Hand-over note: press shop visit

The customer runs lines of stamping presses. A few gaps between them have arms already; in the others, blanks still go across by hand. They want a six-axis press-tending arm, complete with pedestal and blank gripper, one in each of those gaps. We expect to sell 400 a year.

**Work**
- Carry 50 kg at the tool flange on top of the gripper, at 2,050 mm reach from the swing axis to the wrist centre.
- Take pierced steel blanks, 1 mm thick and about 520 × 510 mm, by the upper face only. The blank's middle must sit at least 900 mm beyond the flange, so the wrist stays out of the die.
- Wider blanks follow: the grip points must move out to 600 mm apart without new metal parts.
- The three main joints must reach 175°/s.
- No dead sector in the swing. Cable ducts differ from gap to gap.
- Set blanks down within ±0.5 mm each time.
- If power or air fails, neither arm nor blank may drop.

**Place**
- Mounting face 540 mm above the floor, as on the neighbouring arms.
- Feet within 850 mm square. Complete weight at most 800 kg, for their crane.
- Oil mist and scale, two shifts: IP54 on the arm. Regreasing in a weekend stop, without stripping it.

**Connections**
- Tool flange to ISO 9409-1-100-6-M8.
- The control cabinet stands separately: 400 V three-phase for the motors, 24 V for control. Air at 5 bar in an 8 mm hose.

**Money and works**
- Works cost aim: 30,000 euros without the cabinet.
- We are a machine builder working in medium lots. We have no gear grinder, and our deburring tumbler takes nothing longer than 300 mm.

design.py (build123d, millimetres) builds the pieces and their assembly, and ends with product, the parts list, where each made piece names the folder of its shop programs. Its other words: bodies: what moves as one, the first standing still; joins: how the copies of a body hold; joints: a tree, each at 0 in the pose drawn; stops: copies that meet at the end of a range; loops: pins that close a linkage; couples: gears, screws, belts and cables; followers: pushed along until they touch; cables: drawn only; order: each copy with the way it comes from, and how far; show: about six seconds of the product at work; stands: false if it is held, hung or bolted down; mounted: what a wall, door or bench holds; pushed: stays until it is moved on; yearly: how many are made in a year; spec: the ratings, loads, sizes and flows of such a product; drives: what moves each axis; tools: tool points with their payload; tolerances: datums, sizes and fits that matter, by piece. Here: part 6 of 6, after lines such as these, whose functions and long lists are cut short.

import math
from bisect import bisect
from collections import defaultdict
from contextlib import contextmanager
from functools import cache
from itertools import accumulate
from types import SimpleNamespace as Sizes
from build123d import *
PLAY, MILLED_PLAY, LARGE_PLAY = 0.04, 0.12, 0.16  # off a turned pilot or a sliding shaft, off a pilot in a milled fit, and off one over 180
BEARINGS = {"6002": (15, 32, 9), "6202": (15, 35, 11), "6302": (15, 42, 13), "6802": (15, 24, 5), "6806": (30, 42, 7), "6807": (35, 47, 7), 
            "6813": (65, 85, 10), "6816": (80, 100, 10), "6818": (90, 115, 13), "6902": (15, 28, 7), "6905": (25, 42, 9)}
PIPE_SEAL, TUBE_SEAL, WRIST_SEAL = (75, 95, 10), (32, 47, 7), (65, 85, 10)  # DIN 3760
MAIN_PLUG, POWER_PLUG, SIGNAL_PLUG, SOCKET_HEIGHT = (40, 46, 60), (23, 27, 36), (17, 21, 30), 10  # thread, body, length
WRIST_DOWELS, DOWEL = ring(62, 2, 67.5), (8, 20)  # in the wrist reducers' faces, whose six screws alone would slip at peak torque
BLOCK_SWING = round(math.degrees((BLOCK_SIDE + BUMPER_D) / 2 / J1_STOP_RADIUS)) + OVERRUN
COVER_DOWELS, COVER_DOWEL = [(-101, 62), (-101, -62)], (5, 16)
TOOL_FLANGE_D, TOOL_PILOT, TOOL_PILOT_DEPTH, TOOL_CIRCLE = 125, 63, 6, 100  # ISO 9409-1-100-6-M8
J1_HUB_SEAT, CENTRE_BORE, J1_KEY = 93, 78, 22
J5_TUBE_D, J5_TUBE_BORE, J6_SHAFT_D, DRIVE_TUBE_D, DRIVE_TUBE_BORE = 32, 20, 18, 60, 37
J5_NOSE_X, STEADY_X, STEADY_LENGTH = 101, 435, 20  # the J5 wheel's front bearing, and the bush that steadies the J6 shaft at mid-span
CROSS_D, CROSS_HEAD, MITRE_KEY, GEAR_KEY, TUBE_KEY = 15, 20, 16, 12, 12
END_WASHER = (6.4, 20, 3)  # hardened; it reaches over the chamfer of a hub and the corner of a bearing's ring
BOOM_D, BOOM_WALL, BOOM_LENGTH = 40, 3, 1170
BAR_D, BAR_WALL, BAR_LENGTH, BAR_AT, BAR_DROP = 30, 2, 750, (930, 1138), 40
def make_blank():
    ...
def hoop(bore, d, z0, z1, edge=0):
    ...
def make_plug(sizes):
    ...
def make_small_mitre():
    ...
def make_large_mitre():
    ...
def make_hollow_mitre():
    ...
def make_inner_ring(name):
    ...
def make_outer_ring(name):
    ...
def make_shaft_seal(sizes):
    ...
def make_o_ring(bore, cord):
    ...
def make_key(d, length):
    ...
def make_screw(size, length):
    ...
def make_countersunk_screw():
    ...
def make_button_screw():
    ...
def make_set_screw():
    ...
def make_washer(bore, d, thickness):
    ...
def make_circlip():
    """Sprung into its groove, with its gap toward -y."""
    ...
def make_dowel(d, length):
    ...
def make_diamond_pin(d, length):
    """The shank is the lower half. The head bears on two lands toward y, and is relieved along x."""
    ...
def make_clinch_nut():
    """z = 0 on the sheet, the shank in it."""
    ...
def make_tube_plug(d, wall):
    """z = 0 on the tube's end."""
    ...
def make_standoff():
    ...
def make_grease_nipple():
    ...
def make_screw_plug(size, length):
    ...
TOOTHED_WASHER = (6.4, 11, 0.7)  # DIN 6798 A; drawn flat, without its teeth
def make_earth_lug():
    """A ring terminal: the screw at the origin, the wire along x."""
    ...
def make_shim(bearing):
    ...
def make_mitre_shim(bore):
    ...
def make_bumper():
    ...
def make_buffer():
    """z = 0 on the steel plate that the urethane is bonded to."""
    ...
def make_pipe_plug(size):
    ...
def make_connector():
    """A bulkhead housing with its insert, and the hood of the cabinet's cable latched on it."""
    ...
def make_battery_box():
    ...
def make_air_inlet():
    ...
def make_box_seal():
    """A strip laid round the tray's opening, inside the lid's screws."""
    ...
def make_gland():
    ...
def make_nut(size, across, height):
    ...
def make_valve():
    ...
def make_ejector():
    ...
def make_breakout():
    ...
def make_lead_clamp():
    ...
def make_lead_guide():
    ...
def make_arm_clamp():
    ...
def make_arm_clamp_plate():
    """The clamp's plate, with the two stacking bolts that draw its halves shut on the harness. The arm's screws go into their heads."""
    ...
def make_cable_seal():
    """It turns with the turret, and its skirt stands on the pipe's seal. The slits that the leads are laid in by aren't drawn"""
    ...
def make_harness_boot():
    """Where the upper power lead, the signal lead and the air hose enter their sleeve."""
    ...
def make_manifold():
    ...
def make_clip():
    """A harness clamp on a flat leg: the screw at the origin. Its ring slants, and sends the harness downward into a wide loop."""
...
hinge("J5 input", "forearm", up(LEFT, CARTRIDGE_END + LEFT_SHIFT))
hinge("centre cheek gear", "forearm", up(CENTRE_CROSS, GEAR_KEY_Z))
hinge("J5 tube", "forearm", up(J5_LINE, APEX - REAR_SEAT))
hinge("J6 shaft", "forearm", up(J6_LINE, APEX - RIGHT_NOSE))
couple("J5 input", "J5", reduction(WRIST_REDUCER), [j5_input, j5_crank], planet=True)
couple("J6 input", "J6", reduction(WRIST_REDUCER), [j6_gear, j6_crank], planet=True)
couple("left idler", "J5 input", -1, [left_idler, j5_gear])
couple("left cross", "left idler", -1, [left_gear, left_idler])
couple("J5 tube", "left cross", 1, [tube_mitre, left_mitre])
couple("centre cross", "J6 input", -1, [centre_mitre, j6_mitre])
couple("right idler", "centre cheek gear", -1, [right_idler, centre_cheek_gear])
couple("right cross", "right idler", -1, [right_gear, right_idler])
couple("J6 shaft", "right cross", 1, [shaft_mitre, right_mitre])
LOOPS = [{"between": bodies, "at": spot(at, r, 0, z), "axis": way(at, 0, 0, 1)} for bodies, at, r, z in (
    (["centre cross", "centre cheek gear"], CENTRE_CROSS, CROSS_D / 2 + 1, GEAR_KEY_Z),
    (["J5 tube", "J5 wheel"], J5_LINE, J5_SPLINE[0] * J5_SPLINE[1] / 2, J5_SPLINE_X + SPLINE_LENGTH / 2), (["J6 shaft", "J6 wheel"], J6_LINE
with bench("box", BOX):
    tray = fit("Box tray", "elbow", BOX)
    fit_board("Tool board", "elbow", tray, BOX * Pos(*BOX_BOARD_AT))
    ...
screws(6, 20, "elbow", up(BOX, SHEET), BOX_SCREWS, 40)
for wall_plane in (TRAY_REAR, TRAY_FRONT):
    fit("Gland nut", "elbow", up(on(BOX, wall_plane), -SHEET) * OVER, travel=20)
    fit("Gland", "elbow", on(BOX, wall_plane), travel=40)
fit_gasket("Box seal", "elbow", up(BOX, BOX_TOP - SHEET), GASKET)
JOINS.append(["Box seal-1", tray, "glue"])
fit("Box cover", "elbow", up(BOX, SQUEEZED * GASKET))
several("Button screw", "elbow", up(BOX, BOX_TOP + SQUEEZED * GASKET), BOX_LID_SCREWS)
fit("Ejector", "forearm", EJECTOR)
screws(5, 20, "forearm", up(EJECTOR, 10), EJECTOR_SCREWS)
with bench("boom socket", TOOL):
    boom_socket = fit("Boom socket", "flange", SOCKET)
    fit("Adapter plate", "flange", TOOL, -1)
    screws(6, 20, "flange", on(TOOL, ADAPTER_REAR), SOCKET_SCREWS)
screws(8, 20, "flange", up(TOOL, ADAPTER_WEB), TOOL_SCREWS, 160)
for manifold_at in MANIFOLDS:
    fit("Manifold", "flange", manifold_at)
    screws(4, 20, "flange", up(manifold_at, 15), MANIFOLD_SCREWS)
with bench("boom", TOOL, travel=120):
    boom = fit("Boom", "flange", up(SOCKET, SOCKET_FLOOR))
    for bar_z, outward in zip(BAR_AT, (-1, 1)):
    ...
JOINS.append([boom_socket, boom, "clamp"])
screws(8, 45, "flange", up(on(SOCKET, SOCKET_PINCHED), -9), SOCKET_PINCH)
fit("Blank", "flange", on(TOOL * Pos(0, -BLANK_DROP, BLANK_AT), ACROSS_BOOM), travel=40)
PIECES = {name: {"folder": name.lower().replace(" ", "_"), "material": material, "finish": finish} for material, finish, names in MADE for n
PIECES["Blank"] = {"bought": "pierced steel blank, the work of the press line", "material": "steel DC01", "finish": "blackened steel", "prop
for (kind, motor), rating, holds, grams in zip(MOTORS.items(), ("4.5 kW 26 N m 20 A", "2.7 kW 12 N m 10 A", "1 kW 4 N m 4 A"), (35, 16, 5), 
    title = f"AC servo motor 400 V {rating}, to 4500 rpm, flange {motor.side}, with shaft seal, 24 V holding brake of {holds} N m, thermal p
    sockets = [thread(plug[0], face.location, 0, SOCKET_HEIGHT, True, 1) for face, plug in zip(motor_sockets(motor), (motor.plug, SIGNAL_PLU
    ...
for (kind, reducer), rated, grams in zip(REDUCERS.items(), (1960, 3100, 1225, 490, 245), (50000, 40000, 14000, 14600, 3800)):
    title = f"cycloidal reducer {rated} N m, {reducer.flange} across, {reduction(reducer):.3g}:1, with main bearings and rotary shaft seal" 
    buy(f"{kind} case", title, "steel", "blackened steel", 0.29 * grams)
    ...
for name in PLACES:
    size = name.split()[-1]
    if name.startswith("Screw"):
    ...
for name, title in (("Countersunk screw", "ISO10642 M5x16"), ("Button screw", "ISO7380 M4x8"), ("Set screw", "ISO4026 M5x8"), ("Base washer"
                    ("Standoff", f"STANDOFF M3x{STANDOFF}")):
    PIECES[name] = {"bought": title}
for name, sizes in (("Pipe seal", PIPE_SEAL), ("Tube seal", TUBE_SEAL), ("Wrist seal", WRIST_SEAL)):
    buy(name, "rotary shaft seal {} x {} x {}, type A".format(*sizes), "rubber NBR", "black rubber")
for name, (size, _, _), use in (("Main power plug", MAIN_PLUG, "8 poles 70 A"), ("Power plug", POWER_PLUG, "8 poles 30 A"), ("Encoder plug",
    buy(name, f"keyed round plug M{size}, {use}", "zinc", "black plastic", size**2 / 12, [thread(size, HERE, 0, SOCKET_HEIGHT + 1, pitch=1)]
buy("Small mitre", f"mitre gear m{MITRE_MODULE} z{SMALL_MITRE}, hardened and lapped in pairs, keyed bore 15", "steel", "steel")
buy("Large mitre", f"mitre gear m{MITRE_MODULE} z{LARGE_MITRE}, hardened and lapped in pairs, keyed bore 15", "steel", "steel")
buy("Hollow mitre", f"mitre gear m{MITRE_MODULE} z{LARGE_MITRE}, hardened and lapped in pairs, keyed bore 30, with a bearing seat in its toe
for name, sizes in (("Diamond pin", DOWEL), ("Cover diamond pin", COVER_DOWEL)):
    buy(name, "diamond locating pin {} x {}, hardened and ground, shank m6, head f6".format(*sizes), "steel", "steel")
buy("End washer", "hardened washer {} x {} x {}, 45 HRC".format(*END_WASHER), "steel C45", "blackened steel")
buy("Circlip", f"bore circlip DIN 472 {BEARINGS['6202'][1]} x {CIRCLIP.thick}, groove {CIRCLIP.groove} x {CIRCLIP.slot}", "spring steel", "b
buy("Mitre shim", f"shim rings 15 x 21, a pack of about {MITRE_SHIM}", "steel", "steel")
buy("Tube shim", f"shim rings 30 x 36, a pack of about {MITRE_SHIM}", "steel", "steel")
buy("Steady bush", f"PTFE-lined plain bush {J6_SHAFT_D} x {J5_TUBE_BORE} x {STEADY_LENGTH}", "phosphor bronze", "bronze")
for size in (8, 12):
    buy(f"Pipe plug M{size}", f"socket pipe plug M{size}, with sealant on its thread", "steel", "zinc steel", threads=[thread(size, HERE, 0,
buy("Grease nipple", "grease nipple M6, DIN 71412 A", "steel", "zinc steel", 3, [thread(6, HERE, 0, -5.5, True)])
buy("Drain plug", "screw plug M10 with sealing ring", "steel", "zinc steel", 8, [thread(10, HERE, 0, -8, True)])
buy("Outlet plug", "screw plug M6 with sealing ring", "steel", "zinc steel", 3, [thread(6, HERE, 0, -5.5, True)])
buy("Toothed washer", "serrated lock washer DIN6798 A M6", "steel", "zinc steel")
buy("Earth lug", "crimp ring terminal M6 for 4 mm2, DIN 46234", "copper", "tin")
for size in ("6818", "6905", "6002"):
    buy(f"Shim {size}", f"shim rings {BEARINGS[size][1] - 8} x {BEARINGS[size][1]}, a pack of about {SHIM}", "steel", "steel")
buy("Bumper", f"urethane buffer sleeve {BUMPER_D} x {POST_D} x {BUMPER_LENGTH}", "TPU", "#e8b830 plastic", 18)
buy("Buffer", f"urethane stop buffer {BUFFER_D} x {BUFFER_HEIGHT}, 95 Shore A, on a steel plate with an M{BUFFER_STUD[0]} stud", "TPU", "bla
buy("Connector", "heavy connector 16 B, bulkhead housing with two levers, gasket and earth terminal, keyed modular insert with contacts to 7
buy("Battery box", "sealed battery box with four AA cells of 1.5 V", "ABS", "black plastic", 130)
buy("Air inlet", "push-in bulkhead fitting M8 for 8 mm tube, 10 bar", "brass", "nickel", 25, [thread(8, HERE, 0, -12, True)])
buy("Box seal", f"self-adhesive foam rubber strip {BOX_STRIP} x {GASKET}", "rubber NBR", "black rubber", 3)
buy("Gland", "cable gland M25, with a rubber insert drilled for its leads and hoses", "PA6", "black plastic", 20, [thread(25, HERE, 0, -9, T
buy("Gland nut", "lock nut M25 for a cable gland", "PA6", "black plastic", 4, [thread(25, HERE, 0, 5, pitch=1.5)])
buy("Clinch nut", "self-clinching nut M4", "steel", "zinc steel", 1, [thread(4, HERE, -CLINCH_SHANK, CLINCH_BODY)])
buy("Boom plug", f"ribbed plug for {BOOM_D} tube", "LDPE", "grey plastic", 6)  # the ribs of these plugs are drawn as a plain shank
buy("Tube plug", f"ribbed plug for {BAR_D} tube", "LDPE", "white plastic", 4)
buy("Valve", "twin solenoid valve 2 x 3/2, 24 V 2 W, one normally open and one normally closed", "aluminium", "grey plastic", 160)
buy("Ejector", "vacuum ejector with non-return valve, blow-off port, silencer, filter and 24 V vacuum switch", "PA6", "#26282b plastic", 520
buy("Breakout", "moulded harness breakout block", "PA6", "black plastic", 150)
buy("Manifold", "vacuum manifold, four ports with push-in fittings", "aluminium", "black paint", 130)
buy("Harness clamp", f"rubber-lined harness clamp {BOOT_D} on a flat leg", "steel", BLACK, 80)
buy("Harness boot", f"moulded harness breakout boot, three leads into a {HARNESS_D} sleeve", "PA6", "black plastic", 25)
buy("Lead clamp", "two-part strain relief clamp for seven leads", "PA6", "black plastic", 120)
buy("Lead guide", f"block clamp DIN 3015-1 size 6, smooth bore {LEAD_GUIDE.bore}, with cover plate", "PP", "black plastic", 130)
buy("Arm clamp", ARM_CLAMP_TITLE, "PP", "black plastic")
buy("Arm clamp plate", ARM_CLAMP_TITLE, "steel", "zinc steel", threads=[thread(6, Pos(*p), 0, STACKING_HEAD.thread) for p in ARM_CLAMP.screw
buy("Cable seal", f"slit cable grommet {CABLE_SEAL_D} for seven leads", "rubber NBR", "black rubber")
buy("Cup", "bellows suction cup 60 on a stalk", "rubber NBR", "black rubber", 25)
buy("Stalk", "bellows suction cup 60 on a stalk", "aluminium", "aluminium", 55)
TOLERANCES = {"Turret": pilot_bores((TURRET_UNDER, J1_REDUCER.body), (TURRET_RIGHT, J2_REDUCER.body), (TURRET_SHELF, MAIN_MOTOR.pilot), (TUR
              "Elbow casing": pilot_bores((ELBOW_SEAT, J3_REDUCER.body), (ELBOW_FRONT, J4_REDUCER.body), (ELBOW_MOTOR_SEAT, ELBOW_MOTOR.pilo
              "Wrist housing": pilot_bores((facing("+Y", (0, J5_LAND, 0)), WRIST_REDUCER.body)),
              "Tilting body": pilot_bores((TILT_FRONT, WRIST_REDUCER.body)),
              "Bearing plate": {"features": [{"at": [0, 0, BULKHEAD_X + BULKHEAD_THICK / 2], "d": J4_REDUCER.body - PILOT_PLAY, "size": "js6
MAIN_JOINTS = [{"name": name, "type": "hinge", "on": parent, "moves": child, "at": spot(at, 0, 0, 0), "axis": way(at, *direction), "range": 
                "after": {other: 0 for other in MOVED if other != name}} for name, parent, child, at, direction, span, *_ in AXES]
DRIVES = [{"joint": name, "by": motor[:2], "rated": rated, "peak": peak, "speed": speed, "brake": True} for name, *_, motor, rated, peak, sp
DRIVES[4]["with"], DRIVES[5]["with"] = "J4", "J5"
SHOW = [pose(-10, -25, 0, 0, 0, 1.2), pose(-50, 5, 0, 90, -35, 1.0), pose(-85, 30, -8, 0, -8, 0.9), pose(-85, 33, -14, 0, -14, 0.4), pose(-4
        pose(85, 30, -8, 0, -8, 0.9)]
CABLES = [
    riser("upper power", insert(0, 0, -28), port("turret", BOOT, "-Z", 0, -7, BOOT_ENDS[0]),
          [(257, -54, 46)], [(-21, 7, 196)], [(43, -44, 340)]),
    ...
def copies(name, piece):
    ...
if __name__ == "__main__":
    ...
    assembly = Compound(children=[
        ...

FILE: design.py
        *copies("Inner ring 6802", make_inner_ring("6802")),  # Inner ring 6802
        *copies("Outer ring 6802", make_outer_ring("6802")),  # Outer ring 6802
        *copies("Inner ring 6806", make_inner_ring("6806")),  # Inner ring 6806
        *copies("Outer ring 6806", make_outer_ring("6806")),  # Outer ring 6806
        *copies("Inner ring 6807", make_inner_ring("6807")),  # Inner ring 6807
        *copies("Outer ring 6807", make_outer_ring("6807")),  # Outer ring 6807
        *copies("Inner ring 6808", make_inner_ring("6808")),  # Inner ring 6808
        *copies("Outer ring 6808", make_outer_ring("6808")),  # Outer ring 6808
        *copies("Inner ring 6809", make_inner_ring("6809")),  # Inner ring 6809
        *copies("Outer ring 6809", make_outer_ring("6809")),  # Outer ring 6809
        *copies("Inner ring 6813", make_inner_ring("6813")),  # Inner ring 6813
        *copies("Outer ring 6813", make_outer_ring("6813")),  # Outer ring 6813
        *copies("Inner ring 6816", make_inner_ring("6816")),  # Inner ring 6816
        *copies("Outer ring 6816", make_outer_ring("6816")),  # Outer ring 6816
        *copies("Inner ring 6818", make_inner_ring("6818")),  # Inner ring 6818
        *copies("Outer ring 6818", make_outer_ring("6818")),  # Outer ring 6818
        *copies("Inner ring 6902", make_inner_ring("6902")),  # Inner ring 6902
        *copies("Outer ring 6902", make_outer_ring("6902")),  # Outer ring 6902
        *copies("Inner ring 6905", make_inner_ring("6905")),  # Inner ring 6905
        *copies("Outer ring 6905", make_outer_ring("6905")),  # Outer ring 6905
        *copies("Pipe seal", make_shaft_seal(PIPE_SEAL)),  # Pipe seal
        *copies("Shim 6818", make_shim("6818")),  # Shim 6818
        *copies("Breakout", make_breakout()),  # Breakout
        *copies("Earth lug", make_earth_lug()),  # Earth lug
        *copies("Toothed washer", make_washer(*TOOTHED_WASHER)),  # Toothed washer
        *copies("Base washer", make_washer(21, 37, 3)),  # Base washer
        *copies("Power plug", make_plug(POWER_PLUG)),  # Power plug
        *copies("Encoder plug", make_plug(SIGNAL_PLUG)),  # Encoder plug
        *copies("Grease nipple", make_grease_nipple()),  # Grease nipple
        *copies("Outlet plug", make_screw_plug(6, 5.5)),  # Outlet plug
        *copies("Standoff", make_standoff()),  # Standoff
        *copies("Connector", make_connector()),  # Connector
        *copies("Battery box", make_battery_box()),  # Battery box
        *copies("Air inlet", make_air_inlet()),  # Air inlet
        *copies("Inlet nut", make_nut(8, 13, 4)),  # Inlet nut
        *copies("Bumper", make_bumper()),  # Bumper
        *copies("Buffer", make_buffer()),  # Buffer
        *copies("Main power plug", make_plug(MAIN_PLUG)),  # Main power plug
        *copies("Lead clamp", make_lead_clamp()),  # Lead clamp
        *copies("Lead guide", make_lead_guide()),  # Lead guide
        *copies("Arm clamp", make_arm_clamp()),  # Arm clamp
        *copies("Arm clamp plate", make_arm_clamp_plate()),  # Arm clamp plate
        *copies("Cable seal", make_cable_seal()),  # Cable seal
        *copies("Harness boot", make_harness_boot()),  # Harness boot
        *copies("Pipe plug M8", make_pipe_plug(8)),  # Pipe plug M8
        *copies("Pipe plug M12", make_pipe_plug(12)),  # Pipe plug M12
        *copies("Mitre shim", make_mitre_shim(CROSS_D)),  # Mitre shim
        *copies("Tube shim", make_mitre_shim(BEARINGS["6806"][0])),  # Tube shim
        *copies("Steady bush", hoop(J6_SHAFT_D + 2 * PLAY, J5_TUBE_BORE - PLAY, 0, STEADY_LENGTH, 0.3)),  # Steady bush
        *copies("Harness clamp", make_clip()),  # Harness clamp
        *copies("Shim 6905", make_shim("6905")),  # Shim 6905
        *copies("Tube seal", make_shaft_seal(TUBE_SEAL)),  # Tube seal
        *copies("Drain plug", make_screw_plug(10, 8)),  # Drain plug
        *copies("Wrist seal", make_shaft_seal(WRIST_SEAL)),  # Wrist seal
        *copies("Dowel", make_dowel(*DOWEL)),  # Dowel
        *copies("Diamond pin", make_diamond_pin(*DOWEL)),  # Diamond pin
        *copies("Small mitre", make_small_mitre()),  # Small mitre
        *copies("Countersunk screw", make_countersunk_screw()),  # Countersunk screw
        *copies("Large mitre", make_large_mitre()),  # Large mitre
        *copies("Hollow mitre", make_hollow_mitre()),  # Hollow mitre
        *copies("Set screw", make_set_screw()),  # Set screw
        *copies("End washer", make_washer(*END_WASHER)),  # End washer
        *copies("Circlip", make_circlip()),  # Circlip
        *copies("Shim 6002", make_shim("6002")),  # Shim 6002
        *copies("Cover dowel", make_dowel(*COVER_DOWEL)),  # Cover dowel
        *copies("Cover diamond pin", make_diamond_pin(*COVER_DOWEL)),  # Cover diamond pin
        *copies("Clinch nut", make_clinch_nut()),  # Clinch nut
        *copies("Valve", make_valve()),  # Valve
        *copies("Gland nut", make_nut(25, 30, 5)),  # Gland nut
        *copies("Box seal", make_box_seal()),  # Box seal
        *copies("Gland", make_gland()),  # Gland
        *copies("Button screw", make_button_screw()),  # Button screw
        *copies("Ejector", make_ejector()),  # Ejector
        *copies("Manifold", make_manifold()),  # Manifold
        *copies("Stalk", make_stalk()),  # Stalk
        *copies("Cup", make_cup()),  # Cup
        *copies("Tube plug", make_tube_plug(BAR_D, BAR_WALL)),  # Tube plug
        *copies("Boom plug", make_tube_plug(BOOM_D, BOOM_WALL)),  # Boom plug
        *copies("Blank", make_blank()),  # Blank
        *copies("Key 10x22", make_key(J1_HUB_SEAT, 22)),  # Key 10x22
        *copies("Key 5x12", make_key(CROSS_D, 12)),  # Key 5x12
        *copies("Key 5x16", make_key(CROSS_D, 16)),  # Key 5x16
        *copies("O-ring 107x1.5", make_o_ring(107, 1.5)),  # O-ring 107x1.5
        *copies("O-ring 116x2", make_o_ring(116, 2)),  # O-ring 116x2
        *copies("O-ring 122x3", make_o_ring(122, 3)),  # O-ring 122x3
        *copies("O-ring 146x2.5", make_o_ring(146, 2.5)),  # O-ring 146x2.5
        *copies("O-ring 190x2", make_o_ring(190, 2)),  # O-ring 190x2
        *copies("O-ring 184x2", make_o_ring(184, 2)),  # O-ring 184x2
        *copies("O-ring 204x3", make_o_ring(204, 3)),  # O-ring 204x3
        *copies("O-ring 228x3", make_o_ring(228, 3)),  # O-ring 228x3
        *copies("O-ring 254x2", make_o_ring(254, 2)),  # O-ring 254x2
        *copies("O-ring 290x2", make_o_ring(290, 2)),  # O-ring 290x2
        *copies("O-ring 65x1.5", make_o_ring(65, 1.5)),  # O-ring 65x1.5
        *copies("O-ring 70x2.5", make_o_ring(70, 2.5)),  # O-ring 70x2.5
        *copies("O-ring 74x2", make_o_ring(74, 2)),  # O-ring 74x2
        *copies("O-ring 83x1.5", make_o_ring(83, 1.5)),  # O-ring 83x1.5
        *copies("O-ring 92x2", make_o_ring(92, 2)),  # O-ring 92x2
        *copies("Screw M3x6", make_screw(3, 6)),  # Screw M3x6
        *copies("Screw M4x8", make_screw(4, 8)),  # Screw M4x8
        *copies("Screw M4x20", make_screw(4, 20)),  # Screw M4x20
        *copies("Screw M5x8", make_screw(5, 8)),  # Screw M5x8
        *copies("Screw M5x12", make_screw(5, 12)),  # Screw M5x12
        *copies("Screw M5x16", make_screw(5, 16)),  # Screw M5x16
        *copies("Screw M5x20", make_screw(5, 20)),  # Screw M5x20
        *copies("Screw M5x40", make_screw(5, 40)),  # Screw M5x40
        *copies("Screw M6x10", make_screw(6, 10)),  # Screw M6x10
        *copies("Screw M6x12", make_screw(6, 12)),  # Screw M6x12
        *copies("Screw M6x16", make_screw(6, 16)),  # Screw M6x16
        *copies("Screw M6x20", make_screw(6, 20)),  # Screw M6x20
        *copies("Screw M6x22", make_screw(6, 22)),  # Screw M6x22
        *copies("Screw M6x30", make_screw(6, 30)),  # Screw M6x30
        *copies("Screw M6x35", make_screw(6, 35)),  # Screw M6x35
        *copies("Screw M6x40", make_screw(6, 40)),  # Screw M6x40
        *copies("Screw M6x50", make_screw(6, 50)),  # Screw M6x50
        *copies("Screw M6x80", make_screw(6, 80)),  # Screw M6x80
        *copies("Screw M8x20", make_screw(8, 20)),  # Screw M8x20
        *copies("Screw M8x25", make_screw(8, 25)),  # Screw M8x25
        *copies("Screw M8x30", make_screw(8, 30)),  # Screw M8x30
        *copies("Screw M8x35", make_screw(8, 35)),  # Screw M8x35
        *copies("Screw M8x45", make_screw(8, 45)),  # Screw M8x45
        *copies("Screw M8x60", make_screw(8, 60)),  # Screw M8x60
        *copies("Screw M8x70", make_screw(8, 70)),  # Screw M8x70
        *copies("Screw M10x40", make_screw(10, 40)),  # Screw M10x40
        *copies("Screw M10x45", make_screw(10, 45)),  # Screw M10x45
        *copies("Screw M12x35", make_screw(12, 35)),  # Screw M12x35
        *copies("Screw M12x45", make_screw(12, 45)),  # Screw M12x45
        *copies("Screw M12x50", make_screw(12, 50)),  # Screw M12x50
        *copies("Screw M16x50", make_screw(16, 50)),  # Screw M16x50
        *copies("Screw M20x55", make_screw(20, 55)),  # Screw M20x55
    ])

product = {
    "name": "Press-tending six-axis arm",
    "yearly": 400,
    "pieces": PIECES,
    "bodies": dict(BODIES),
    "joins": JOINS,
    "joints": MAIN_JOINTS + JOINTS,
    "loops": LOOPS,
    "couples": COUPLES,
    "stops": [{"joint": "stop block", "at": end, "between": [stop_block, base]} for end in (-BLOCK_SWING, BLOCK_SWING)],
    "followers": [{"joint": "stop block", "between": [stop_block, bumper], "pushed": True}],
    "drives": DRIVES,
    "tools": [{"on": tool_flange, "at": spot(TOOL, 0, 0, 0), "payload_kg": 50}],
    "cables": CABLES,
    "tolerances": TOLERANCES,
    "order": GROUPS + BENCHES[0],
    "show": SHOW,
    "stands": False,
    "mounted": feet,  # by twelve M16 anchors, which belong to the floor
    # 560 kg for the arm; the pedestal's 150 kg and the tool's 8 kg are estimates. IP54 is the arm's, with the tool's box
    "spec": {"grams": 718000, "volts": 400, "ip": 54, "mates": [[tool_flange, f"PCD {TOOL_CIRCLE}"]]},
}
